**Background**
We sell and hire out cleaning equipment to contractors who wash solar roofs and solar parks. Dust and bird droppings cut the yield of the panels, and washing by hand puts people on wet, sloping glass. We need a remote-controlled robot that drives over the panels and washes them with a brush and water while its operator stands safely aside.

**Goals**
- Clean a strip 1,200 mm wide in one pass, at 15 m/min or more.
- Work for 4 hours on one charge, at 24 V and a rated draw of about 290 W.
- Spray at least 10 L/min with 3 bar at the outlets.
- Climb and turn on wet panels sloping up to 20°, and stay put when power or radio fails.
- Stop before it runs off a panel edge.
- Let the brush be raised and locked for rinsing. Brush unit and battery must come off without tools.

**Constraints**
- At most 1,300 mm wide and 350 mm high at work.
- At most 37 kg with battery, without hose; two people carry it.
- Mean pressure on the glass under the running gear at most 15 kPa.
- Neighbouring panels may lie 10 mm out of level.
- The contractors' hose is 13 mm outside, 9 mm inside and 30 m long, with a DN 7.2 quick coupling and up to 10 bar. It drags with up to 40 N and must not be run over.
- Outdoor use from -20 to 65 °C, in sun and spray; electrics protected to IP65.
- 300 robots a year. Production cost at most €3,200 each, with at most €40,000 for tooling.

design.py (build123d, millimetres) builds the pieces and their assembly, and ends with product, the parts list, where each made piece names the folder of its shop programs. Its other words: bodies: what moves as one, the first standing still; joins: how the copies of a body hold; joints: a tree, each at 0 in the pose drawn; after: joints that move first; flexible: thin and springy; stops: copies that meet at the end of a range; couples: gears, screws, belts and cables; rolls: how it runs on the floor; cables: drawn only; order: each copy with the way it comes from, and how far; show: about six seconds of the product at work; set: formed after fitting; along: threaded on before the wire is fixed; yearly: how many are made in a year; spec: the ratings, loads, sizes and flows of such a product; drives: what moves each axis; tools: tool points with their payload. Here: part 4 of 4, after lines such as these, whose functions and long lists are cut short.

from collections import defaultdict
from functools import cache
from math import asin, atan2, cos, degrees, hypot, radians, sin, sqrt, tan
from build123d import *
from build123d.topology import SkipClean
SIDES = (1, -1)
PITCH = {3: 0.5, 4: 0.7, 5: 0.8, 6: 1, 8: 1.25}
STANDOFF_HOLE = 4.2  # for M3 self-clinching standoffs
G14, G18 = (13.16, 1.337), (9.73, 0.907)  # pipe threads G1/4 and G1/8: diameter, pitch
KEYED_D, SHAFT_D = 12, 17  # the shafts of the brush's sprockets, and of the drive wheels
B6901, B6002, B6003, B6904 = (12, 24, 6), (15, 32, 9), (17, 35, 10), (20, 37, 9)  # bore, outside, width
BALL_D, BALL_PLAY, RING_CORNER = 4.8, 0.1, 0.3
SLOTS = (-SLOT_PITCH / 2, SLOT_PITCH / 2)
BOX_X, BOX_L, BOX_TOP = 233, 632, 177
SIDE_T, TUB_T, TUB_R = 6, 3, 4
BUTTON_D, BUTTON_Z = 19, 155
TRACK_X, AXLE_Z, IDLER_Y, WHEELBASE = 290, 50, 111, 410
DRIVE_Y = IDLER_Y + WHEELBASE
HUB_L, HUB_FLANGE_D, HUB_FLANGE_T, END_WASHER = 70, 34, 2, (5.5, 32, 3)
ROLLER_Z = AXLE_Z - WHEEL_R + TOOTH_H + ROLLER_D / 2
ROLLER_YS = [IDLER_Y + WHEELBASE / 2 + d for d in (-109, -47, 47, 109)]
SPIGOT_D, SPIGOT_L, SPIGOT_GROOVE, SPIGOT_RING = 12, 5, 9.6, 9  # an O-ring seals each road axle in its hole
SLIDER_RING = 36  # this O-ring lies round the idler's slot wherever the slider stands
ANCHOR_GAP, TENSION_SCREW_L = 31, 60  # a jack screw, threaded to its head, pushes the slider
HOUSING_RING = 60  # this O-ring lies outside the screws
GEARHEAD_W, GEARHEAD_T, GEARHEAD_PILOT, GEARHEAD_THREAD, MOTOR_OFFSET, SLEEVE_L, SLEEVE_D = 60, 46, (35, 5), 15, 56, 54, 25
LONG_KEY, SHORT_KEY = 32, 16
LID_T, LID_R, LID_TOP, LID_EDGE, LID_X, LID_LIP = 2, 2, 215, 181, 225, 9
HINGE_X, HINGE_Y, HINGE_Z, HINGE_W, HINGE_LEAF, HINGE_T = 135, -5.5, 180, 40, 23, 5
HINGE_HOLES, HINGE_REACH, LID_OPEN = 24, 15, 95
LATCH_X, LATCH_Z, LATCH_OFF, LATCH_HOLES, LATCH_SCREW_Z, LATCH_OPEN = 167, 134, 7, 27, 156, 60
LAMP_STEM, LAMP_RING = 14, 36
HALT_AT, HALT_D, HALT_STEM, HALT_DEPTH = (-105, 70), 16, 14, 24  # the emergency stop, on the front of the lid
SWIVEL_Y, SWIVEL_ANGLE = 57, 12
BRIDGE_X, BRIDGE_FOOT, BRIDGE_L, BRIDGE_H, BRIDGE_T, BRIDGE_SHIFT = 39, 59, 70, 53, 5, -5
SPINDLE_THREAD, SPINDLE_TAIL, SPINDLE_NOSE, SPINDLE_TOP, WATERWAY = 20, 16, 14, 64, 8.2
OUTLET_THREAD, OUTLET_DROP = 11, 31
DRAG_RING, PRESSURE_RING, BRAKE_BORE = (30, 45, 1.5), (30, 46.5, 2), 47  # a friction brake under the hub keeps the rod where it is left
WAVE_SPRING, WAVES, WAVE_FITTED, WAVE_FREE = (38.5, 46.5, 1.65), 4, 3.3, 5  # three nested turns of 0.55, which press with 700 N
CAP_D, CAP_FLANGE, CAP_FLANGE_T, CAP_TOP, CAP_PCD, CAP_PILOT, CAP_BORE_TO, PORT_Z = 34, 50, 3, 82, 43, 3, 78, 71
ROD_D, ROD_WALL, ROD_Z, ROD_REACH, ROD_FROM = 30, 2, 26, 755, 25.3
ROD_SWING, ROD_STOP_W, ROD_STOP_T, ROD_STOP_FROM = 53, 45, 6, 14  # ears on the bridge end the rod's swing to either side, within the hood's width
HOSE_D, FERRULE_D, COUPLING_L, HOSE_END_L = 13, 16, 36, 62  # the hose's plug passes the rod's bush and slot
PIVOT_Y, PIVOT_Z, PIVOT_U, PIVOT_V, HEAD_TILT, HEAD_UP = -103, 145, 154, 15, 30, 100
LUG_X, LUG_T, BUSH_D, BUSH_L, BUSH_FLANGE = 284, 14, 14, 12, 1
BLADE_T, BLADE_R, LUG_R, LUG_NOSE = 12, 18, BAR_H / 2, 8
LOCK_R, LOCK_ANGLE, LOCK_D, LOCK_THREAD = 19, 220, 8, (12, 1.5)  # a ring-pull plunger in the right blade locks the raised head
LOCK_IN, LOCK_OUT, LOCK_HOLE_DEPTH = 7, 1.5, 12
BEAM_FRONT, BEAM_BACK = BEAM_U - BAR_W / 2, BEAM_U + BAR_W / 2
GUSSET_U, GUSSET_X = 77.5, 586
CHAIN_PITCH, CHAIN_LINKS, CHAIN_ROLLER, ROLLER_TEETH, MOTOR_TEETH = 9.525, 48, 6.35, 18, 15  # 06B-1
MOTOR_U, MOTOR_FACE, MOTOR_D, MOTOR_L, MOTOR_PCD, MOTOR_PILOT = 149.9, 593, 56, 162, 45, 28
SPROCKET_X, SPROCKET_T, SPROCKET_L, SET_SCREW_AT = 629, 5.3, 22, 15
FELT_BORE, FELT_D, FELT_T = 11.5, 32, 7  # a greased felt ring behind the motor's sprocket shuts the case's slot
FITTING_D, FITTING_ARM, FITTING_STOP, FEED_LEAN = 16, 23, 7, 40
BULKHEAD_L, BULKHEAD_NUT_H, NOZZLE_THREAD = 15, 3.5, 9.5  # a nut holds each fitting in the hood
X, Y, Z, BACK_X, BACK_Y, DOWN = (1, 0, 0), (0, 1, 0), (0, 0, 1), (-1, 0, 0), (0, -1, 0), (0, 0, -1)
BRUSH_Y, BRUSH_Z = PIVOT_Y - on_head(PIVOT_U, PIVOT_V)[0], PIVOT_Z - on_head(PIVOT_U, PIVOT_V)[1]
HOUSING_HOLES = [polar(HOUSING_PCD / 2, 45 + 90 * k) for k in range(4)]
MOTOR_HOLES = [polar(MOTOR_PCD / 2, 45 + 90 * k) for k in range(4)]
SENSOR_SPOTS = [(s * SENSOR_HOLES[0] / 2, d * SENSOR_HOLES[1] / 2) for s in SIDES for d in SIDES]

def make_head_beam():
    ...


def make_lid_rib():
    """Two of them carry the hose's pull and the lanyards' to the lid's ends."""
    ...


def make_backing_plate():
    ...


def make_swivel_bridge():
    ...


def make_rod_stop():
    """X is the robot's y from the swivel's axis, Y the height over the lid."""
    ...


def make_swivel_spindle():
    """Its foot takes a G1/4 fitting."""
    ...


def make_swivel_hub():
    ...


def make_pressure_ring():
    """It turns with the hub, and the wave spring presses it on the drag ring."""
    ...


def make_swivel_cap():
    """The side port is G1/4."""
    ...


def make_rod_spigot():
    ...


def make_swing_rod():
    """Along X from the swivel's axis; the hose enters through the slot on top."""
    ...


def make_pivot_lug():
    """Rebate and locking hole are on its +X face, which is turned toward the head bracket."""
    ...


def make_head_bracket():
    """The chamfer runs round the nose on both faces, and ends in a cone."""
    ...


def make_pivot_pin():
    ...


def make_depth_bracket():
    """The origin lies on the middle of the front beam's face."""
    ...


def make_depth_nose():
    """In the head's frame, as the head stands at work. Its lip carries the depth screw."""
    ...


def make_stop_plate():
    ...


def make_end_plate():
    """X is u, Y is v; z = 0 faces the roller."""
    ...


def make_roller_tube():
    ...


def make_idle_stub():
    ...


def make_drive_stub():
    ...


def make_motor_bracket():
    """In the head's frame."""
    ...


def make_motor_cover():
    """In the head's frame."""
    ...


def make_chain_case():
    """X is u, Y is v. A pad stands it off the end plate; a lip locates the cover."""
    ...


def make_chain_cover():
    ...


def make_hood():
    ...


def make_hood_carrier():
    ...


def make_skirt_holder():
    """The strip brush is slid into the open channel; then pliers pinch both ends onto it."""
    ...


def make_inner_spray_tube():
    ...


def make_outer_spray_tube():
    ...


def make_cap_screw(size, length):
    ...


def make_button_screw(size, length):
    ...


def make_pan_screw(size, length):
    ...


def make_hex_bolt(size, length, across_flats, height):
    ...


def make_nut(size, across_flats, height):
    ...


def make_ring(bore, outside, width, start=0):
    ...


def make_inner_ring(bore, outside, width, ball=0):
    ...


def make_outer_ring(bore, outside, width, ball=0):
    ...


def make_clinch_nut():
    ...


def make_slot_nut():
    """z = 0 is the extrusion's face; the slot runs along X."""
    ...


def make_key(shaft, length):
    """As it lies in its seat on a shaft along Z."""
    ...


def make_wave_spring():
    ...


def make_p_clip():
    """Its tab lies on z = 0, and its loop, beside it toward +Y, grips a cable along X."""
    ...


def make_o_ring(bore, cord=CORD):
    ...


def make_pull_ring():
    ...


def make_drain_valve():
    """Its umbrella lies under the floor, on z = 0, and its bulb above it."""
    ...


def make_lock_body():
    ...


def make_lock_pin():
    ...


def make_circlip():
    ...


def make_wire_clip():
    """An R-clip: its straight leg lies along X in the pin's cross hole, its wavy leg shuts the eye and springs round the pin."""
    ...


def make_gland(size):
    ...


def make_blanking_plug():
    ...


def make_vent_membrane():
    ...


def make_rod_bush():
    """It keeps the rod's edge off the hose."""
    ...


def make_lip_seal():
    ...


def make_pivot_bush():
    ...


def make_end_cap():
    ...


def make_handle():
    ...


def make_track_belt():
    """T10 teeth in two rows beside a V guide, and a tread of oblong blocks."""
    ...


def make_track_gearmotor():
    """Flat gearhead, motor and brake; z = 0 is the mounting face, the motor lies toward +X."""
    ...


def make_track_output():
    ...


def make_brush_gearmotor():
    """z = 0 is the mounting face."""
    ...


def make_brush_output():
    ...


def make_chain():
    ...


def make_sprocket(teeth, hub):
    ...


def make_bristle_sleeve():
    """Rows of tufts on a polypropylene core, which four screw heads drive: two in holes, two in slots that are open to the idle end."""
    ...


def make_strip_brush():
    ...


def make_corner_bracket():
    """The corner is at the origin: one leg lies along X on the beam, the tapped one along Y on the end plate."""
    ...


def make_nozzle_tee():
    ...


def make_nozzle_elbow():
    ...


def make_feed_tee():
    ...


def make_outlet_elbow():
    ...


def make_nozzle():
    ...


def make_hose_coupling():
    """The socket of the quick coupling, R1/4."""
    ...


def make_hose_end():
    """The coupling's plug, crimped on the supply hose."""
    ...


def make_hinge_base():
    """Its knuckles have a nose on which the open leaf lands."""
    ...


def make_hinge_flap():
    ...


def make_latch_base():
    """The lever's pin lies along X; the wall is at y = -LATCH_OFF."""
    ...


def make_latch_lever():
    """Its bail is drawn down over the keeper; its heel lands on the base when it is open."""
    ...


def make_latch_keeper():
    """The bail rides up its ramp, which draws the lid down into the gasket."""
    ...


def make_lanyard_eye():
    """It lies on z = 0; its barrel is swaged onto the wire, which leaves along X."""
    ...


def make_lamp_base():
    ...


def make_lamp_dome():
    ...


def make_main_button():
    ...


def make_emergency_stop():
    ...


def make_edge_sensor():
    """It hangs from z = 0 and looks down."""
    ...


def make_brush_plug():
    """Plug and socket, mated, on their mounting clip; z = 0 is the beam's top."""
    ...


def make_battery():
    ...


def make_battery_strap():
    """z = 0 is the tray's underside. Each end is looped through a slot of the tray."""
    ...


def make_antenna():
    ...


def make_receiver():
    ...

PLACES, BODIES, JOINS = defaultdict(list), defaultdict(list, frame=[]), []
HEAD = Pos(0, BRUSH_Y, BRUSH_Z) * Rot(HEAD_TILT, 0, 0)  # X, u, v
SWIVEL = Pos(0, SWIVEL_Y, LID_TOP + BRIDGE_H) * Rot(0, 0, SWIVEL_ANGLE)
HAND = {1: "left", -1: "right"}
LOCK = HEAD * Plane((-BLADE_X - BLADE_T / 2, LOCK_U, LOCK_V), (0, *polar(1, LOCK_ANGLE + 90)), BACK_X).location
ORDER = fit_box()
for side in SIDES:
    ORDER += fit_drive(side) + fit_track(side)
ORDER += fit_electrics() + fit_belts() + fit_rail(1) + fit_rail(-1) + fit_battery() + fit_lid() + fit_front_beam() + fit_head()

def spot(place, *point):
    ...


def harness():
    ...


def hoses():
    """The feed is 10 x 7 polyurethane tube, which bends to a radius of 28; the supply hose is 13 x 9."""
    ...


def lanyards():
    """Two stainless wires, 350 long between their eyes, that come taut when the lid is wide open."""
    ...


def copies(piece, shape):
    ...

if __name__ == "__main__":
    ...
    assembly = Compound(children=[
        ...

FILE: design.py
        *copies("Lid rib", make_lid_rib()),  # Lid rib
        *copies("Backing plate", make_backing_plate()),  # Backing plate
        *copies("Swivel bridge", make_swivel_bridge()),  # Swivel bridge
        *copies("Rod stop", make_rod_stop()),  # Rod stop
        *copies("Swivel spindle", make_swivel_spindle()),  # Swivel spindle
        *copies("Swivel hub", make_swivel_hub()),  # Swivel hub
        *copies("Pressure ring", make_pressure_ring()),  # Pressure ring
        *copies("Swivel cap", make_swivel_cap()),  # Swivel cap
        *copies("Rod spigot", make_rod_spigot()),  # Rod spigot
        *copies("Swing rod", make_swing_rod()),  # Swing rod
        *copies("Pivot lug", make_pivot_lug()),  # Pivot lug
        *copies("Head bracket", make_head_bracket()),  # Head bracket
        *copies("Pivot pin", make_pivot_pin()),  # Pivot pin
        *copies("Depth bracket", make_depth_bracket()),  # Depth bracket
        *copies("Depth nose", make_depth_nose()),  # Depth nose
        *copies("Stop plate", make_stop_plate()),  # Stop plate
        *copies("Head beam", make_head_beam()),  # Head beam
        *copies("End plate", make_end_plate()),  # End plate
        *copies("Roller tube", make_roller_tube()),  # Roller tube
        *copies("Drive stub", make_drive_stub()),  # Drive stub
        *copies("Idle stub", make_idle_stub()),  # Idle stub
        *copies("Motor bracket", make_motor_bracket()),  # Motor bracket
        *copies("Motor cover", make_motor_cover()),  # Motor cover
        *copies("Chain case", make_chain_case()),  # Chain case
        *copies("Chain cover", make_chain_cover()),  # Chain cover
        *copies("Hood", make_hood()),  # Hood
        *copies("Hood carrier", make_hood_carrier()),  # Hood carrier
        *copies("Skirt holder", make_skirt_holder()),  # Skirt holder
        *copies("Inner spray tube", make_inner_spray_tube()),  # Inner spray tube
        *copies("Outer spray tube", make_outer_spray_tube()),  # Outer spray tube
        *copies("Track gearmotor", make_track_gearmotor()),  # Track gearmotor
        *copies("Track gearmotor output", make_track_output()),  # Track gearmotor output
        *copies("Brush gearmotor", make_brush_gearmotor()),  # Brush gearmotor
        *copies("Brush gearmotor output", make_brush_output()),  # Brush gearmotor output
        *copies("Track belt", make_track_belt()),  # Track belt
        *copies("Chain", make_chain()),  # Chain
        *copies("Roller sprocket", make_sprocket(ROLLER_TEETH, 43)),  # Roller sprocket
        *copies("Motor sprocket", make_sprocket(MOTOR_TEETH, 34)),  # Motor sprocket
        *copies("Bristle sleeve", make_bristle_sleeve()),  # Bristle sleeve
        *copies("Strip brush", make_strip_brush()),  # Strip brush
        *copies("Battery", make_battery()),  # Battery
        *copies("Battery strap", make_battery_strap()),  # Battery strap
        *copies("Receiver", make_receiver()),  # Receiver
        *copies("Antenna", make_antenna()),  # Antenna
        *copies("Edge sensor", make_edge_sensor()),  # Edge sensor
        *copies("Lamp base", make_lamp_base()),  # Lamp base
        *copies("Lamp dome", make_lamp_dome()),  # Lamp dome
        *copies("Lamp nut", make_nut(16, 24, 8)),  # Lamp nut
        *copies("Main button", make_main_button()),  # Main button
        *copies("Button nut", make_nut(BUTTON_D, 22, 3)),  # Button nut
        *copies("Emergency stop", make_emergency_stop()),  # Emergency stop
        *copies("Emergency stop nut", make_nut(HALT_D, 20, 3)),  # Emergency stop nut
        *copies("Brush plug", make_brush_plug()),  # Brush plug
        *copies("Gland M12", make_gland(12)),  # Gland M12
        *copies("Gland M16", make_gland(16)),  # Gland M16
        *copies("Blanking plug", make_blanking_plug()),  # Blanking plug
        *copies("Handle", make_handle()),  # Handle
        *copies("End cap", make_end_cap()),  # End cap
        *copies("Corner bracket", make_corner_bracket()),  # Corner bracket
        *copies("Hinge base", make_hinge_base()),  # Hinge base
        *copies("Hinge flap", make_hinge_flap()),  # Hinge flap
        *copies("Latch base", make_latch_base()),  # Latch base
        *copies("Latch lever", make_latch_lever()),  # Latch lever
        *copies("Latch keeper", make_latch_keeper()),  # Latch keeper
        *copies("Feed tee", make_feed_tee()),  # Feed tee
        *copies("Nozzle tee", make_nozzle_tee()),  # Nozzle tee
        *copies("Nozzle elbow", make_nozzle_elbow()),  # Nozzle elbow
        *copies("Outlet elbow", make_outlet_elbow()),  # Outlet elbow
        *copies("Nozzle", make_nozzle()),  # Nozzle
        *copies("Bulkhead nut", make_nut(G18[0], 14, BULKHEAD_NUT_H)),  # Bulkhead nut
        *copies("Hose coupling", make_hose_coupling()),  # Hose coupling
        *copies("Hose end", make_hose_end()),  # Hose end
        *copies("Lock body", make_lock_body()),  # Lock body
        *copies("Lock pin", make_lock_pin()),  # Lock pin
        *copies("Split ring", make_pull_ring()),  # Split ring
        *copies("Lip seal", make_lip_seal()),  # Lip seal
        *copies("O-ring", make_o_ring(11)),  # O-ring
        *copies("Housing O-ring", make_o_ring(HOUSING_RING)),  # Housing O-ring
        *copies("Slider O-ring", make_o_ring(SLIDER_RING)),  # Slider O-ring
        *copies("Axle O-ring", make_o_ring(SPIGOT_RING)),  # Axle O-ring
        *copies("Lamp O-ring", make_o_ring(LAMP_RING)),  # Lamp O-ring
        *copies("Drag ring", make_ring(*DRAG_RING)),  # Drag ring
        *copies("Wave spring", make_wave_spring()),  # Wave spring
        *copies("P-clip", make_p_clip()),  # P-clip
        *copies("Felt ring", make_ring(FELT_BORE, FELT_D, FELT_T)),  # Felt ring
        *copies("Drain valve", make_drain_valve()),  # Drain valve
        *copies("Bonded seal M5", make_ring(5.1, 10, 1)),  # Bonded seal M5
        *copies("Bonded seal M8", make_ring(8.1, 14, 1)),  # Bonded seal M8
        *copies("Circlip", make_circlip()),  # Circlip
        *copies("Wire clip", make_wire_clip()),  # Wire clip
        *copies("Clip ring", make_pull_ring()),  # Clip ring
        *copies("Pivot bush", make_pivot_bush()),  # Pivot bush
        *copies("Long key", make_key(SHAFT_D, LONG_KEY)),  # Long key
        *copies("Short key", make_key(KEYED_D, SHORT_KEY)),  # Short key
        *copies("Slot nut M5", make_slot_nut()),  # Slot nut M5
        *copies("Clinch nut M4", make_clinch_nut()),  # Clinch nut M4
        *copies("Standoff M3x10", make_ring(3, STANDOFF_HOLE, 10)),  # Standoff M3x10
        *copies("Insert M4", make_ring(4, 5, 6, -6)),  # Insert M4
        *copies("Spindle nut", make_nut(SPINDLE_THREAD, 30, 10)),  # Spindle nut
        *copies("Nut M6", make_nut(6, 10, 5.2)),  # Nut M6
        *copies("Lock nut M4", make_nut(4, 7, 5)),  # Lock nut M4
        *copies("Washer M5", make_ring(5.3, 10, 1)),  # Washer M5
        *copies("Washer M12", make_ring(13, 24, 2.5)),  # Washer M12
        *copies("Large washer M5", make_ring(5.3, 15, 1.2)),  # Large washer M5
        *copies("End washer", make_ring(*END_WASHER)),  # End washer
        *copies("Thick washer M6", make_ring(6.4, 17, 3)),  # Thick washer M6
        *copies("Vent membrane", make_vent_membrane()),  # Vent membrane
        *copies("Rod bush", make_rod_bush()),  # Rod bush
        *copies("Tension screw", make_hex_bolt(6, TENSION_SCREW_L, 10, 4)),  # Tension screw
        *copies("Motor bolt", make_hex_bolt(4, 12, 7, 2.8)),  # Motor bolt
        *copies("Lanyard bolt", make_hex_bolt(5, 12, 8, 3.5)),  # Lanyard bolt
        *copies("Lock nut M5", make_nut(5, 8, 6.2)),  # Lock nut M5
        *copies("Lanyard eye", make_lanyard_eye()),  # Lanyard eye
        *copies("Gland nut", make_nut(12, 17, 5)),  # Gland nut
        *copies("Depth screw", make_hex_bolt(6, 30, 10, 4)),  # Depth screw
        *copies("Set screw M5x10", make_ring(0, 5, 10, -10)),  # Set screw M5x10
        *copies("Bearing 6901 inner ring", make_inner_ring(*B6901)),  # Bearing 6901 inner ring
        *copies("Bearing 6901 outer ring", make_outer_ring(*B6901)),  # Bearing 6901 outer ring
        *copies("Bearing 6002 inner ring", make_inner_ring(*B6002, BALL_D)),  # Bearing 6002 inner ring
        *copies("Bearing 6002 outer ring", make_outer_ring(*B6002, BALL_D)),  # Bearing 6002 outer ring
        *copies("Bearing 6003 inner ring", make_inner_ring(*B6003, BALL_D)),  # Bearing 6003 inner ring
        *copies("Bearing 6003 outer ring", make_outer_ring(*B6003, BALL_D)),  # Bearing 6003 outer ring
        *copies("Bearing 6904 inner ring", make_inner_ring(*B6904)),  # Bearing 6904 inner ring
        *copies("Bearing 6904 outer ring", make_outer_ring(*B6904)),  # Bearing 6904 outer ring
        *copies("Button screw M4x8", make_button_screw(4, 8)),  # Button screw M4x8
        *copies("Button screw M4x10", make_button_screw(4, 10)),  # Button screw M4x10
        *copies("Button screw M5x8", make_button_screw(5, 8)),  # Button screw M5x8
        *copies("Button screw M5x10", make_button_screw(5, 10)),  # Button screw M5x10
        *copies("Pan screw M3x8", make_pan_screw(3, 8)),  # Pan screw M3x8
        *copies("Screw M3x8", make_cap_screw(3, 8)),  # Screw M3x8
        *copies("Screw M4x12", make_cap_screw(4, 12)),  # Screw M4x12
        *copies("Screw M5x8", make_cap_screw(5, 8)),  # Screw M5x8
        *copies("Screw M5x10", make_cap_screw(5, 10)),  # Screw M5x10
        *copies("Screw M5x12", make_cap_screw(5, 12)),  # Screw M5x12
        *copies("Screw M5x16", make_cap_screw(5, 16)),  # Screw M5x16
        *copies("Screw M5x20", make_cap_screw(5, 20)),  # Screw M5x20
        *copies("Screw M5x25", make_cap_screw(5, 25)),  # Screw M5x25
        *copies("Screw M6x16", make_cap_screw(6, 16)),  # Screw M6x16
        *copies("Screw M8x20", make_cap_screw(8, 20)),  # Screw M8x20
        *copies("Screw M8x30", make_cap_screw(8, 30)),  # Screw M8x30
    ])

AL5, AL6, AL63, SS303, SS304 = "aluminium 5052-H32", "aluminium 6061-T6", "aluminium 6063-T6", "stainless steel 303", "stainless steel 304"
POM = "acetal (POM)"
WHITE, BLACK, DARK, SLATE, GREY = "#f6f6fa paint", "#17191e paint", "#2c333f paint", "#414c5c paint", "#5f6b7d paint"
ANODISED, SLATE_ANODISED = "#232932 anodised aluminium", "#414c5c anodised aluminium"
WHEEL_GREY, CASE_GREY, STEEL = "#a9b8c0 plastic", "#4a5668 plastic", "stainless steel"
TRACK_UNIT = "brushless gear motor 24 V 40 W 3000 rpm, 40:1 flat head with 17 mm hollow shaft, Hall sensors, spring brake, thermal cut-out, IP65"
BRUSH_UNIT = "brushless gear motor 24 V 150 W 3000 rpm, 10:1 planetary head with keyed shaft 12 x 58 for 630 N radial at 12 mm, Hall sensors, IP65"
LAMP_UNIT = "dome LED signal lamp 24 V 1 W, hollow M16 stem, IP67"
HINGE_UNIT = "torque hinge 40 x 46, 5 N m, with stop"
LATCH_UNIT = "over-centre draw latch with spring catch"
LOCK_UNIT = "spring-loaded index plunger M12x1.5 with hardened 8 mm pin"
CLIP_UNIT = "R-clip 2 mm for a 12 mm pin, with pull ring"
COUPLING_UNIT = "quick coupling DN 7.2, 35 bar: socket R1/4, plug crimped on 9 mm hose"
SWIVEL_BEARING = "sealed stainless ball bearing 6904-2RS 20x37x9"


def tapped(d, start, end, pitch=None):
    return {"male": False, "d": d, "pitch": pitch or PITCH[d], "from": list(start), "to": list(end)}


def threaded(d, pitch, start, end):
    return {"male": True, "d": d, "pitch": pitch, "from": list(start), "to": list(end)}


def hinge(name, on, moves, at, axis=X, **more):
    return {"name": name, "type": "hinge", "on": on, "moves": moves, "at": list(at), "axis": list(axis), **more}


def track_joints(s):
    hand, x = HAND[s], s * TRACK_X
    return [hinge(f"{hand} track", "frame", f"{hand} drive wheel", (x, DRIVE_Y, AXLE_Z)), hinge(f"{hand} idler", "frame", f"{hand} idler", (x, IDLER_Y, AXLE_Z)),
            *[hinge(f"{hand} roller {k + 1}", "frame", f"{hand} roller {k + 1}", (x, y, ROLLER_Z)) for k, y in enumerate(ROLLER_YS)]]


NUMBER = {1: 1, -1: 2}
product = {
    "name": "Tracked solar panel washing robot",
    "yearly": 300,
    "pieces": {
        "Tub": {"folder": "tub", "material": AL5, "finish": DARK},
        "Side plate": {"folder": "side_plate", "material": AL5, "finish": DARK},
        "Rim strip": {"folder": "rim_strip", "material": AL6, "finish": DARK},
        "Battery tray": {"folder": "battery_tray", "material": AL5, "finish": DARK},
        "Battery pad": {"folder": "battery_pad", "material": "foam", "finish": "black rubber"},
        "Lid gasket": {"folder": "lid_gasket", "material": "foam", "finish": "black rubber"},
        "Deck bearer": {"folder": "deck_bearer", "material": AL6, "finish": "aluminium"},
        "Deck": {"folder": "deck", "material": AL5, "finish": "aluminium"},
        "Main board": {"folder": "main_board", "material": "FR4", "finish": "green plastic"},
        "Track driver": {"folder": "track_driver", "material": "FR4", "finish": "green plastic"},
        "Brush driver": {"folder": "brush_driver", "material": "FR4", "finish": "green plastic"},
        "Side rail": {"folder": "side_rail", "material": AL63, "finish": ANODISED},
        "Front beam": {"folder": "front_beam", "material": AL63, "finish": ANODISED},
        "Sensor bracket": {"folder": "sensor_bracket", "material": AL5, "finish": DARK},
        "Front sensor bracket": {"folder": "front_sensor_bracket", "material": AL5, "finish": SLATE},
        "Drive wheel": {"folder": "drive_wheel", "material": POM, "finish": WHEEL_GREY},
        "Drive hub": {"folder": "drive_hub", "material": AL6, "finish": "aluminium"},
        "Idler wheel": {"folder": "idler_wheel", "material": POM, "finish": WHEEL_GREY},
        "Bearing cup": {"folder": "bearing_cup", "material": AL6, "finish": "aluminium"},
        "Road roller": {"folder": "road_roller", "material": POM, "finish": WHEEL_GREY},
        "Road axle": {"folder": "road_axle", "material": SS303, "finish": STEEL},
        "Idler axle": {"folder": "idler_axle", "material": SS303, "finish": STEEL},
        "Drive shaft": {"folder": "drive_shaft", "material": SS303, "finish": STEEL},
        "Bearing housing": {"folder": "bearing_housing", "material": AL6, "finish": ANODISED},
        "Tension slider": {"folder": "tension_slider", "material": AL6, "finish": "aluminium"},
        "Tension anchor": {"folder": "tension_anchor", "material": AL6, "finish": "aluminium"},
        "Lid": {"folder": "lid", "material": AL5, "finish": WHITE},
        "Lid front": {"folder": "lid_front", "material": AL5, "finish": WHITE},
        "Lid back": {"folder": "lid_back", "material": AL5, "finish": WHITE},
        "Lid rib": {"folder": "lid_rib", "material": AL6, "finish": WHITE},
        "Backing plate": {"folder": "backing_plate", "material": AL5, "finish": WHITE},
        "Swivel bridge": {"folder": "swivel_bridge", "material": AL5, "finish": GREY},
        "Rod stop": {"folder": "rod_stop", "material": AL6, "finish": GREY},
        "Swivel spindle": {"folder": "swivel_spindle", "material": SS303, "finish": STEEL},
        "Swivel hub": {"folder": "swivel_hub", "material": AL6, "finish": GREY},
        "Pressure ring": {"folder": "pressure_ring", "material": SS304, "finish": STEEL},
        "Swivel cap": {"folder": "swivel_cap", "material": "brass C360", "finish": "brass"},
        "Rod spigot": {"folder": "rod_spigot", "material": AL6, "finish": SLATE_ANODISED},
        "Swing rod": {"folder": "swing_rod", "material": AL6, "finish": GREY},
        "Pivot lug": {"folder": "pivot_lug", "material": AL6, "finish": SLATE_ANODISED},
        "Head bracket": {"folder": "head_bracket", "material": AL6, "finish": SLATE_ANODISED},
        "Pivot pin": {"folder": "pivot_pin", "material": SS303, "finish": STEEL},
        "Depth bracket": {"folder": "depth_bracket", "material": AL5, "finish": SLATE},
        "Depth nose": {"folder": "depth_nose", "material": AL5, "finish": SLATE},
        "Stop plate": {"folder": "stop_plate", "material": SS304, "finish": STEEL},
        "Head beam": {"folder": "head_beam", "material": AL63, "finish": ANODISED},
        "End plate": {"folder": "end_plate", "material": AL6, "finish": SLATE_ANODISED},
        "Roller tube": {"folder": "roller_tube", "material": AL6, "finish": "aluminium"},
        "Drive stub": {"folder": "drive_stub", "material": SS303, "finish": STEEL},
        "Idle stub": {"folder": "idle_stub", "material": SS303, "finish": STEEL},
        "Motor bracket": {"folder": "motor_bracket", "material": SS304, "finish": STEEL},
        "Motor cover": {"folder": "motor_cover", "material": AL5, "finish": BLACK},
        "Chain case": {"folder": "chain_case", "material": "ASA", "finish": CASE_GREY},
        "Chain cover": {"folder": "chain_cover", "material": "ASA", "finish": CASE_GREY},
        "Hood": {"folder": "hood", "material": AL5, "finish": WHITE},
        "Hood carrier": {"folder": "hood_carrier", "material": AL5, "finish": WHITE},
        "Skirt holder": {"folder": "skirt_holder", "material": AL63, "finish": "aluminium", "set": True},
        "Inner spray tube": {"folder": "inner_spray_tube", "material": "PA6", "finish": "black plastic"},
        "Outer spray tube": {"folder": "outer_spray_tube", "material": "PA6", "finish": "black plastic"},
        "Track gearmotor": {"bought": TRACK_UNIT, "finish": "dark grey paint", "material": "aluminium A380", "grams": 1600,
                            "threads": [tapped(5, (*p, 0), (*p, -GEARHEAD_THREAD)) for p in HOUSING_HOLES]},
        "Track gearmotor output": {"bought": TRACK_UNIT, "finish": STEEL, "material": "steel C45", "grams": 105},
        "Brush gearmotor": {"bought": BRUSH_UNIT, "finish": BLACK, "material": "aluminium A380", "grams": 1750, "threads": [tapped(4, (*p, 0), (*p, -10)) for p in MOTOR_HOLES]},
        "Brush gearmotor output": {"bought": BRUSH_UNIT, "finish": STEEL, "material": "stainless steel 420", "grams": 75},
        "Track belt": {"bought": "timing belt T10-1080, 70 wide, with notched K13 V guide and 40 Shore A block tread", "finish": "#26262a rubber", "material": "rubber NR", "grams": 970},
        "Chain": {"bought": "roller chain 06B-1, 48 links", "finish": "blackened steel", "material": "steel C45", "grams": 190},
        "Roller sprocket": {"bought": "sprocket 06B-1, 18 teeth, bore 12 with keyway", "finish": "blackened steel", "material": "steel C45", "grams": 250,
                            "threads": [tapped(5, (0, 6, SET_SCREW_AT), (0, 21.5, SET_SCREW_AT))]},
        "Motor sprocket": {"bought": "sprocket 06B-1, 15 teeth, bore 12 with keyway", "finish": "blackened steel", "material": "steel C45", "grams": 155,
                           "threads": [tapped(5, (0, 6, SET_SCREW_AT), (0, 17, SET_SCREW_AT))]},
        "Bristle sleeve": {"bought": "tufted brush sleeve 140 x 1200, nylon bristles 0.3 x 45 on a 50 mm PP core", "finish": "#b9bab0 plastic", "material": "PA6", "grams": 1500},
        "Strip brush": {"bought": "nylon strip brush, 4 mm back, 30 high", "finish": "#968b7d plastic", "material": "PA6", "grams": 110},
        "Battery": {"bought": "lithium-ion NMC battery pack 24 V 52 Ah with protection board and thermistor", "finish": "#2a4a86 paint", "material": "steel DC01", "grams": 7000},
        "Battery strap": {"bought": "webbing strap 25 mm with cam buckle", "finish": "black plastic", "material": "fabric", "grams": 45},
        "Receiver": {"bought": "2.4 GHz radio receiver 5 V with serial output", "finish": "black plastic", "material": "ABS", "grams": 15},
        "Antenna": {"bought": "stub antenna 2.4 GHz, 6 x 48", "finish": "black plastic", "material": "ABS", "grams": 4},
        "Edge sensor": {"bought": "ultrasonic distance sensor 5 V, IP67", "finish": "black plastic", "material": "ABS", "grams": 35,
                        "threads": [tapped(3, (*p, 0), (*p, -8)) for p in SENSOR_SPOTS]},
        "Lamp base": {"bought": LAMP_UNIT, "finish": "black plastic", "material": "PC", "grams": 35, "threads": [threaded(16, 1.5, (0, 0, 0), (0, 0, -LAMP_STEM))]},
        "Lamp dome": {"bought": LAMP_UNIT, "finish": "#f2f0f8 plastic", "material": "PC", "grams": 15},
        "Lamp nut": {"bought": "ISO4035 M16x1.5", "finish": STEEL},
        "Main button": {"bought": "latching push button switch 19 mm, IP67, 24 V 3 A", "finish": STEEL, "material": "stainless steel 304", "grams": 25,
                        "threads": [threaded(BUTTON_D, 1, (0, 0, 0), (0, 0, -16))]},
        "Button nut": {"bought": "panel nut M19x1", "finish": STEEL, "material": "stainless steel 304", "grams": 3, "threads": [tapped(BUTTON_D, (0, 0, 0), (0, 0, 3), 1)]},
        "Emergency stop": {"bought": "emergency stop button 16 mm, red on a yellow ring, latching, twist to release, direct-opening contact 24 V 2 A, IP65", "finish": "red plastic",
                           "material": "PA6", "grams": 20, "threads": [threaded(HALT_D, 1, (0, 0, 0), (0, 0, -HALT_STEM))]},
        "Emergency stop nut": {"bought": "panel nut M16x1", "finish": STEEL, "material": "stainless steel 304", "grams": 3, "threads": [tapped(HALT_D, (0, 0, 0), (0, 0, 3), 1)]},
        "Brush plug": {"bought": "in-line connector IP67, 3 + 5 poles, 20 A, with mounting clip", "finish": "black plastic", "material": "PA6", "grams": 30},
        "Gland M12": {"bought": "GLAND M12", "finish": "black plastic"},
        "Gland M16": {"bought": "GLAND M16", "finish": "black plastic"},
        "Blanking plug": {"bought": "blanking plug M16x1.5", "finish": "black plastic", "material": "PA6", "grams": 2, "threads": [threaded(16, 1.5, (0, 0, 0), (0, 0, -SIDE_T))]},
        "Handle": {"bought": "bridge handle, holes 132 apart", "finish": "#f39a1e plastic", "material": "PA6-GF30", "grams": 85},
        "End cap": {"bought": "end cap for 20 x 40 extrusion", "finish": "black plastic", "material": "PA6", "grams": 3},
        "Corner bracket": {"bought": "corner bracket for 20 x 40 extrusion", "finish": SLATE, "material": "aluminium A380", "grams": 17,
                           "threads": [tapped(5, (0, BEAM_FRONT - GUSSET_U, v), (6, BEAM_FRONT - GUSSET_U, v)) for v in SLOTS]},
        "Hinge base": {"bought": HINGE_UNIT, "finish": "black plastic", "material": "zinc", "grams": 25},
        "Hinge flap": {"bought": HINGE_UNIT, "finish": "black plastic", "material": "zinc", "grams": 25},
        "Latch base": {"bought": LATCH_UNIT, "finish": STEEL, "material": "stainless steel 304", "grams": 25},
        "Latch lever": {"bought": LATCH_UNIT, "finish": STEEL, "material": "stainless steel 304", "grams": 25},
        "Latch keeper": {"bought": "keeper plate, 28 wide", "finish": STEEL, "material": "stainless steel 304", "grams": 10},
        "Feed tee": {"bought": "push-in tee for 10 mm tube", "finish": "black plastic", "material": "acetal (POM)", "grams": 16},
        "Nozzle tee": {"bought": "push-in branch tee, 10 mm tube to long G1/8", "finish": "black plastic", "material": "acetal (POM)", "grams": 24,
                       "threads": [threaded(*G18, (0, 0, 0), (0, 0, -BULKHEAD_L))]},
        "Nozzle elbow": {"bought": "push-in elbow, 10 mm tube to long G1/8", "finish": "black plastic", "material": "acetal (POM)", "grams": 20,
                         "threads": [threaded(*G18, (0, 0, 0), (0, 0, -BULKHEAD_L))]},
        "Outlet elbow": {"bought": "push-in elbow, 10 mm tube to G1/4", "finish": "brass", "material": "brass CW617N", "grams": 45,
                         "threads": [threaded(*G14, (0, 0, 0), (0, 0, -9))]},
        "Nozzle": {"bought": "wide-angle flat fan nozzle 145 degrees with union nut G1/8, 3 L/min at 3 bar", "finish": "brass", "material": "brass C360", "grams": 12,
                   "threads": [tapped(G18[0], (0, 0, 0), (0, 0, NOZZLE_THREAD), G18[1])]},
        "Bulkhead nut": {"bought": "lock nut G1/8", "finish": "brass", "material": "brass C360", "grams": 3, "threads": [tapped(G18[0], (0, 0, 0), (0, 0, BULKHEAD_NUT_H), G18[1])]},
        "Hose coupling": {"bought": COUPLING_UNIT, "finish": STEEL, "material": "stainless steel 304", "grams": 70, "threads": [threaded(*G14, (0, 0, 1), (0, 0, -9))]},
        "Hose end": {"bought": COUPLING_UNIT, "finish": STEEL, "material": "stainless steel 304", "grams": 30},
        "Lock body": {"bought": LOCK_UNIT, "finish": STEEL, "material": SS303, "grams": 25, "threads": [threaded(*LOCK_THREAD, (0, 0, 0), (0, 0, -BLADE_T))]},
        "Lock pin": {"bought": LOCK_UNIT, "finish": STEEL, "material": "stainless steel 420", "grams": 16},
        "Split ring": {"bought": "split ring 25 x 1.5", "finish": STEEL, "material": "stainless spring steel 301", "grams": 1},
        "Lip seal": {"bought": "radial shaft seal 22x32x7", "finish": "black rubber", "material": "rubber NBR", "grams": 6},
        "O-ring": {"bought": "ORING 11x1.5", "material": "rubber EPDM"},
        "Housing O-ring": {"bought": "ORING 60x1.5", "material": "rubber NBR"},
        "Slider O-ring": {"bought": "ORING 36x1.5", "material": "rubber NBR"},
        "Axle O-ring": {"bought": "ORING 9x1.5", "material": "rubber NBR"},
        "Lamp O-ring": {"bought": "ORING 36x1.5", "material": "rubber EPDM"},
        "Drag ring": {"bought": "resin-bonded friction washer 45 x 30 x 1.5", "finish": "#3c3c3c plastic", "material": "phenolic laminate", "grams": 2.5},
        "Wave spring": {"bought": f"nested wave spring 46.5 x 38.5, 17-7 PH, {WAVE_FREE} high when free, 700 N at {WAVE_FITTED}", "finish": STEEL,
                        "material": "stainless spring steel 301", "grams": 7, "flexible": True},
        "P-clip": {"bought": "rubber-lined P-clip DIN 3016, 8 x 12", "finish": "black rubber", "material": "stainless steel 304", "grams": 5},
        "Felt ring": {"bought": "greased felt ring 32 x 7 for a 12 mm shaft", "finish": "grey plastic", "material": "felt", "grams": 2},
        "Drain valve": {"bought": "umbrella drain valve 20 mm without preload", "finish": "black rubber", "material": "silicone", "grams": 0.5},
        "Bonded seal M5": {"bought": "bonded seal M5, stainless with NBR lip", "finish": STEEL, "material": "stainless steel 304", "grams": 0.4},
        "Bonded seal M8": {"bought": "bonded seal M8, stainless with NBR lip", "finish": STEEL, "material": "stainless steel 304", "grams": 0.7},
        "Circlip": {"bought": "circlip DIN 471 20x1.2", "finish": STEEL, "material": "stainless spring steel 301", "grams": 1, "flexible": True},
        "Wire clip": {"bought": CLIP_UNIT, "finish": STEEL, "material": "stainless spring steel 301", "grams": 2, "flexible": True},
        "Clip ring": {"bought": CLIP_UNIT, "finish": STEEL, "material": "stainless spring steel 301", "grams": 1},
        "Pivot bush": {"bought": "flanged plain bush 12x14x12", "finish": "#3c3c3c plastic", "material": "acetal (POM)", "grams": 1},
        "Long key": {"bought": "parallel key DIN 6885 A 5x5x32", "finish": STEEL, "material": "stainless steel 304", "grams": 6},
        "Short key": {"bought": "parallel key DIN 6885 A 4x4x16", "finish": STEEL, "material": "stainless steel 304", "grams": 2},
        "Slot nut M5": {"bought": "T-slot nut M5 for a 6 mm slot", "finish": STEEL, "material": "stainless steel 304", "grams": 2.3,
                        "threads": [tapped(5, (0, 0, -0.5), (0, 0, -5.4))]},
        "Clinch nut M4": {"bought": "CLINCH M4", "finish": STEEL},
        "Standoff M3x10": {"bought": "STANDOFF M3x10", "finish": STEEL},
        "Insert M4": {"bought": "INSERT M4x6", "finish": "brass"},
        "Spindle nut": {"bought": "ISO4035 M20x1.5", "finish": STEEL},
        "Nut M6": {"bought": "ISO4032 M6", "finish": STEEL},
        "Lock nut M4": {"bought": "ISO10511 M4", "finish": STEEL},
        "Washer M5": {"bought": "ISO7089 M5", "finish": STEEL},
        "Washer M12": {"bought": "ISO7089 M12", "finish": STEEL},
        "Large washer M5": {"bought": "large washer ISO 7093 M5", "finish": STEEL, "material": "stainless steel 304", "grams": 1.5},
        "End washer": {"bought": "shaft end washer 5.5 x 32 x 3", "finish": STEEL, "material": "stainless steel 304", "grams": 18},
        "Thick washer M6": {"bought": "thick washer DIN 7349 M6", "finish": STEEL, "material": "stainless steel 304", "grams": 4.6},
        "Vent membrane": {"bought": "self-adhesive waterproof vent membrane 104 x 30 on polyester mesh", "finish": "black plastic", "material": "PET", "grams": 2},
        "Rod bush": {"bought": "open tube bush for 30 x 2 tube", "finish": "black plastic", "material": "LDPE", "grams": 5},
        "Tension screw": {"bought": "ISO4017 M6x60", "finish": STEEL},
        "Motor bolt": {"bought": "ISO4017 M4x12", "finish": STEEL},
        "Lanyard bolt": {"bought": "ISO4017 M5x12", "finish": STEEL},
        "Lock nut M5": {"bought": "ISO7040 M5", "finish": STEEL},
        "Lanyard eye": {"bought": "swaged flat eye M5 for 2 mm wire rope", "finish": STEEL, "material": "stainless steel 304", "grams": 3},
        "Gland nut": {"bought": "gland lock nut M12x1.5", "finish": "black plastic", "material": "PA6", "grams": 1, "threads": [tapped(12, (0, 0, 0), (0, 0, 5), 1.5)]},
        "Depth screw": {"bought": "ISO4017 M6x30", "finish": STEEL},
        "Set screw M5x10": {"bought": "ISO4026 M5x10", "finish": STEEL},
        "Bearing 6901 inner ring": {"bought": "BEARING 6901-2RS", "finish": STEEL, "material": "stainless steel 420", "grams": 4},
        "Bearing 6901 outer ring": {"bought": "BEARING 6901-2RS", "finish": STEEL, "material": "stainless steel 420", "grams": 7},
        "Bearing 6002 inner ring": {"bought": "BEARING 6002-2RS", "finish": STEEL, "material": "stainless steel 420", "grams": 11},
        "Bearing 6002 outer ring": {"bought": "BEARING 6002-2RS", "finish": STEEL, "material": "stainless steel 420", "grams": 19},
        "Bearing 6003 inner ring": {"bought": "BEARING 6003-2RS", "finish": STEEL, "material": "stainless steel 420", "grams": 15},
        "Bearing 6003 outer ring": {"bought": "BEARING 6003-2RS", "finish": STEEL, "material": "stainless steel 420", "grams": 24},
        "Bearing 6904 inner ring": {"bought": SWIVEL_BEARING, "finish": STEEL, "material": "stainless steel 420", "grams": 14},
        "Bearing 6904 outer ring": {"bought": SWIVEL_BEARING, "finish": STEEL, "material": "stainless steel 420", "grams": 22},
        "Button screw M4x8": {"bought": "ISO7380 M4x8", "finish": STEEL},
        "Button screw M4x10": {"bought": "ISO7380 M4x10", "finish": STEEL},
        "Button screw M5x8": {"bought": "ISO7380 M5x8", "finish": STEEL},
        "Button screw M5x10": {"bought": "ISO7380 M5x10", "finish": STEEL},
        "Pan screw M3x8": {"bought": "ISO7045 M3x8", "finish": STEEL},
        "Screw M3x8": {"bought": "ISO4762 M3x8", "finish": STEEL},
        "Screw M4x12": {"bought": "ISO4762 M4x12", "finish": STEEL},
        "Screw M5x8": {"bought": "ISO4762 M5x8", "finish": STEEL},
        "Screw M5x10": {"bought": "ISO4762 M5x10", "finish": STEEL},
        "Screw M5x12": {"bought": "ISO4762 M5x12", "finish": STEEL},
        "Screw M5x16": {"bought": "ISO4762 M5x16", "finish": STEEL},
        "Screw M5x20": {"bought": "ISO4762 M5x20", "finish": STEEL},
        "Screw M5x25": {"bought": "ISO4762 M5x25", "finish": STEEL},
        "Screw M6x16": {"bought": "ISO4762 M6x16", "finish": STEEL},
        "Screw M8x20": {"bought": "ISO4762 M8x20", "finish": STEEL},
        "Screw M8x30": {"bought": "ISO4762 M8x30", "finish": STEEL},
    },
    "bodies": dict(BODIES),
    "joins": JOINS,
    "joints": [
        *track_joints(1), *track_joints(-1),
        hinge("head", "frame", "head", (0, PIVOT_Y, PIVOT_Z), BACK_X, range=[0, HEAD_UP], holds_by="hand"),
        # When the head is up, the plunger springs into its hole; its ring is pulled to lower the head, and to put it on or take it off.
        {"name": "lock", "type": "slide", "on": "head", "moves": "lock pin", "at": list(spot(LOCK, 0, 0, 0)), "axis": list(X), "range": [-LOCK_OUT, LOCK_IN],
         "after": {"head": HEAD_UP}},
        *[hinge(f"{HAND[s]} pin", "frame", f"{HAND[s]} pin", (s * LUG_X, PIVOT_Y, PIVOT_Z)) for s in SIDES],
        hinge("brush", "head", "roller", (0, BRUSH_Y, BRUSH_Z)),
        hinge("brush motor", "head", "brush motor", spot(HEAD, MOTOR_FACE, MOTOR_U, 0)),
        *[hinge(f"{HAND[s]} latch", "frame", f"{HAND[s]} latch", (s * LATCH_X, BOX_L + LATCH_OFF, LATCH_Z), BACK_X, range=[0, LATCH_OPEN],
                holds_by=[f"Latch lever-{n}", f"Latch base-{n}"]) for s, n in NUMBER.items()],
        # The hinges' 15 N m hold lid, swivel and rod, which weigh 9.8 N m at most, wherever they are left.
        hinge("lid", "frame", "lid", (0, HINGE_Y, HINGE_Z), range=[0, LID_OPEN], after={"left latch": LATCH_OPEN, "right latch": LATCH_OPEN},
              holds_by=["Hinge flap-1", "Hinge base-1"]),
        # 700 N on the drag ring, at a radius of 19, brake with 2.7 N m wet and 4.7 dry: the hose turns the rod with 4 to 6 N,
        # and with the lid open the rod and the filled hose in it weigh 1.85 N m at most.
        hinge("swivel", "lid", "swivel", spot(SWIVEL, 0, 0, ROD_Z), Z, range=[-ROD_SWING - SWIVEL_ANGLE, ROD_SWING - SWIVEL_ANGLE],
              holds_by=["Pressure ring-1", "Drag ring-1"]),
    ],
    "stops": [
        {"joint": "head", "at": 0, "between": ["Stop plate-1", "Depth screw-1"]},
        {"joint": "head", "at": HEAD_UP, "between": ["Lock pin-1", "Pivot lug-2"]},
        *[{"joint": "lock", "at": at, "between": ["Lock pin-1", "Lock body-1"]} for at in (-LOCK_OUT, LOCK_IN)],
        {"joint": "lid", "at": 0, "between": ["Lid-1", "Lid gasket-1"]},
        {"joint": "lid", "at": LID_OPEN, "between": ["Hinge flap-1", "Hinge base-1"]},  # the two lanyards come taut here and take the force
        *[{"joint": f"{HAND[s]} latch", "at": at, "between": [f"Latch lever-{n}", f"Latch base-{n}"]} for s, n in NUMBER.items() for at in (0, LATCH_OPEN)],
        *[{"joint": "swivel", "at": -s * ROD_SWING - SWIVEL_ANGLE, "between": ["Swing rod-1", f"Rod stop-{n}"]} for s, n in NUMBER.items()],
    ],
    "couples": [
        *[{"follows": f"{HAND[s]} idler", "drive": f"{HAND[s]} track", "between": [f"Idler wheel-{n}", f"Drive wheel-{n}"], "belt": f"Track belt-{n}"} for s, n in NUMBER.items()],
        # The road rollers have no teeth: they run on the tips of the belt's teeth, astride its guide
        *[{"follows": f"{HAND[s]} roller {k}", "drive": f"{HAND[s]} track", "between": [f"Road roller-{4 * (n - 1) + k}", f"Drive wheel-{n}"], "belt": f"Track belt-{n}"}
          for s, n in NUMBER.items() for k in (1, 2, 3, 4)],
        {"follows": "brush motor", "drive": "brush", "between": ["Motor sprocket-1", "Roller sprocket-1"], "belt": "Chain-1"},
    ],
    # Tracks: 0.127 N m x 40 x 0.75 at 75 rpm, 19.5 m/min. Brush: 0.478 N m x 10 x 18/15 x 0.85 at 250 rpm.
    "drives": [
        *[{"joint": f"{HAND[s]} track", "by": [f"Track gearmotor-{n}", f"Track gearmotor output-{n}"], "rated": 3.8, "peak": 7.6, "speed": 450, "brake": True}
          for s, n in NUMBER.items()],
        {"joint": "brush", "by": ["Brush gearmotor-1", "Brush gearmotor output-1"], "rated": 4.9, "peak": 7.3, "speed": 1500},
    ],
    "tools": [{"on": "Bristle sleeve-1", "at": [0, BRUSH_Y, 0], "payload_kg": 0}],
    # It runs on the treads of its two belts, which the drive wheels turn; no wheel touches the glass
    "rolls": {"along": [0, -1, 0], "wheels": [[f"{HAND[s]} track", f"Drive wheel-{n}"] for s, n in NUMBER.items()]},

    # Rails: VBAT, 24 V from the pack through the 20 A fuse of the main board; VM, 24 V 19 A peak, from VBAT through relay K1;
    #   VSW, 24 V 1 A, from VBAT through the main button and the emergency stop, in series; 5 V 0.5 A from VSW by the converter; 12 V and 5 V from VSW on each driver board.
    # These two feed K1's coil, the brakes, the logic and the gate drivers: either of them, when it opens, cuts all three drives and drops the brakes.
    # After switch-on or a released emergency stop the drives wait for a new command.
    # At switch-on VM must be dead, or K1 has welded and nothing starts. Then 22 ohm charge the drivers' capacitors, and K1 closes on less than 1 V.
    # Left and right track motor (2.1 A, 4.2 A peak) and brush motor (7.4 A, 11 A peak): a four-quadrant driver board each, which holds the set speed
    #   uphill and downhill, feeds the pack when it brakes, and limits the current to that peak either way,
    #   by a 1.5 mm2 supply pair and a six-core control lead (ground, speed, direction, braking, tacho, VSW);
    #   from there a three-core phase cable and a five-core Hall lead. The brush's two share one jacket from the
    #   phase plug on, through the M16 gland, the plug on the front beam and three clips under the head beam.
    # Brakes (24 V 0.25 A each): low-side switch Q1 of the main board, a two-core lead each. Lamp (24 V 40 mA): Q2, by a lead that loops at the hinge.
    # Four edge sensors and the receiver (5 V): inputs of the main board, a three-core lead each; the sensors' pass M12 glands.
    #   The receiver's loops at the hinge beside the lamp's, and a coaxial lead joins it to its antenna. The emergency stop's two-core lead loops there too.
    # A tilt sensor on the main board shows which way is uphill: the brush always turns so that it pushes the robot that way. Turns are held to 20 degrees a second.
    # All three motors at their rated current and the brakes draw 12.1 A, 290 W: 4.3 h from the 52 Ah pack.
    # Water: 12 L/min leave the four nozzles at 3 bar and lose 4 bar in 30 m of hose; at 10 bar the nozzles pass 22 L/min.
    "cables": harness() + hoses() + lanyards(),
    "order": ORDER,
    "show": [
        {"move": {"roll": 500, "brush": 1800, "swivel": -25}, "seconds": 2, "steady": True},
        {"move": {"roll": 0, "brush": 3600, "swivel": 20}, "seconds": 2, "steady": True},
        {"move": {"head": HEAD_UP, "swivel": 0}, "seconds": 1},
        {"move": {"lock": LOCK_IN}, "seconds": 0.3},
        {"move": {"lock": 0}, "seconds": 0.3},
        {"move": {"head": 0, "left latch": LATCH_OPEN, "right latch": LATCH_OPEN}, "seconds": 0.9},
        {"move": {"lid": 90}, "seconds": 1},
    ],
    "spec": {"size": [None, 1300, 350], "grams": 37000, "volts": 24, "watts": 290, "run_hours": 4,
             "flows": [{"of": "water", "bar": 10, "bore": 5, "in": list(spot(SWIVEL, 0, CAP_D / 2 + HOSE_END_L - 2, PORT_Z)),
                        "out": [0, SWIVEL_Y - FITTING_ARM + 2, LID_TOP + BRIDGE_H - OUTLET_DROP]}]},
}
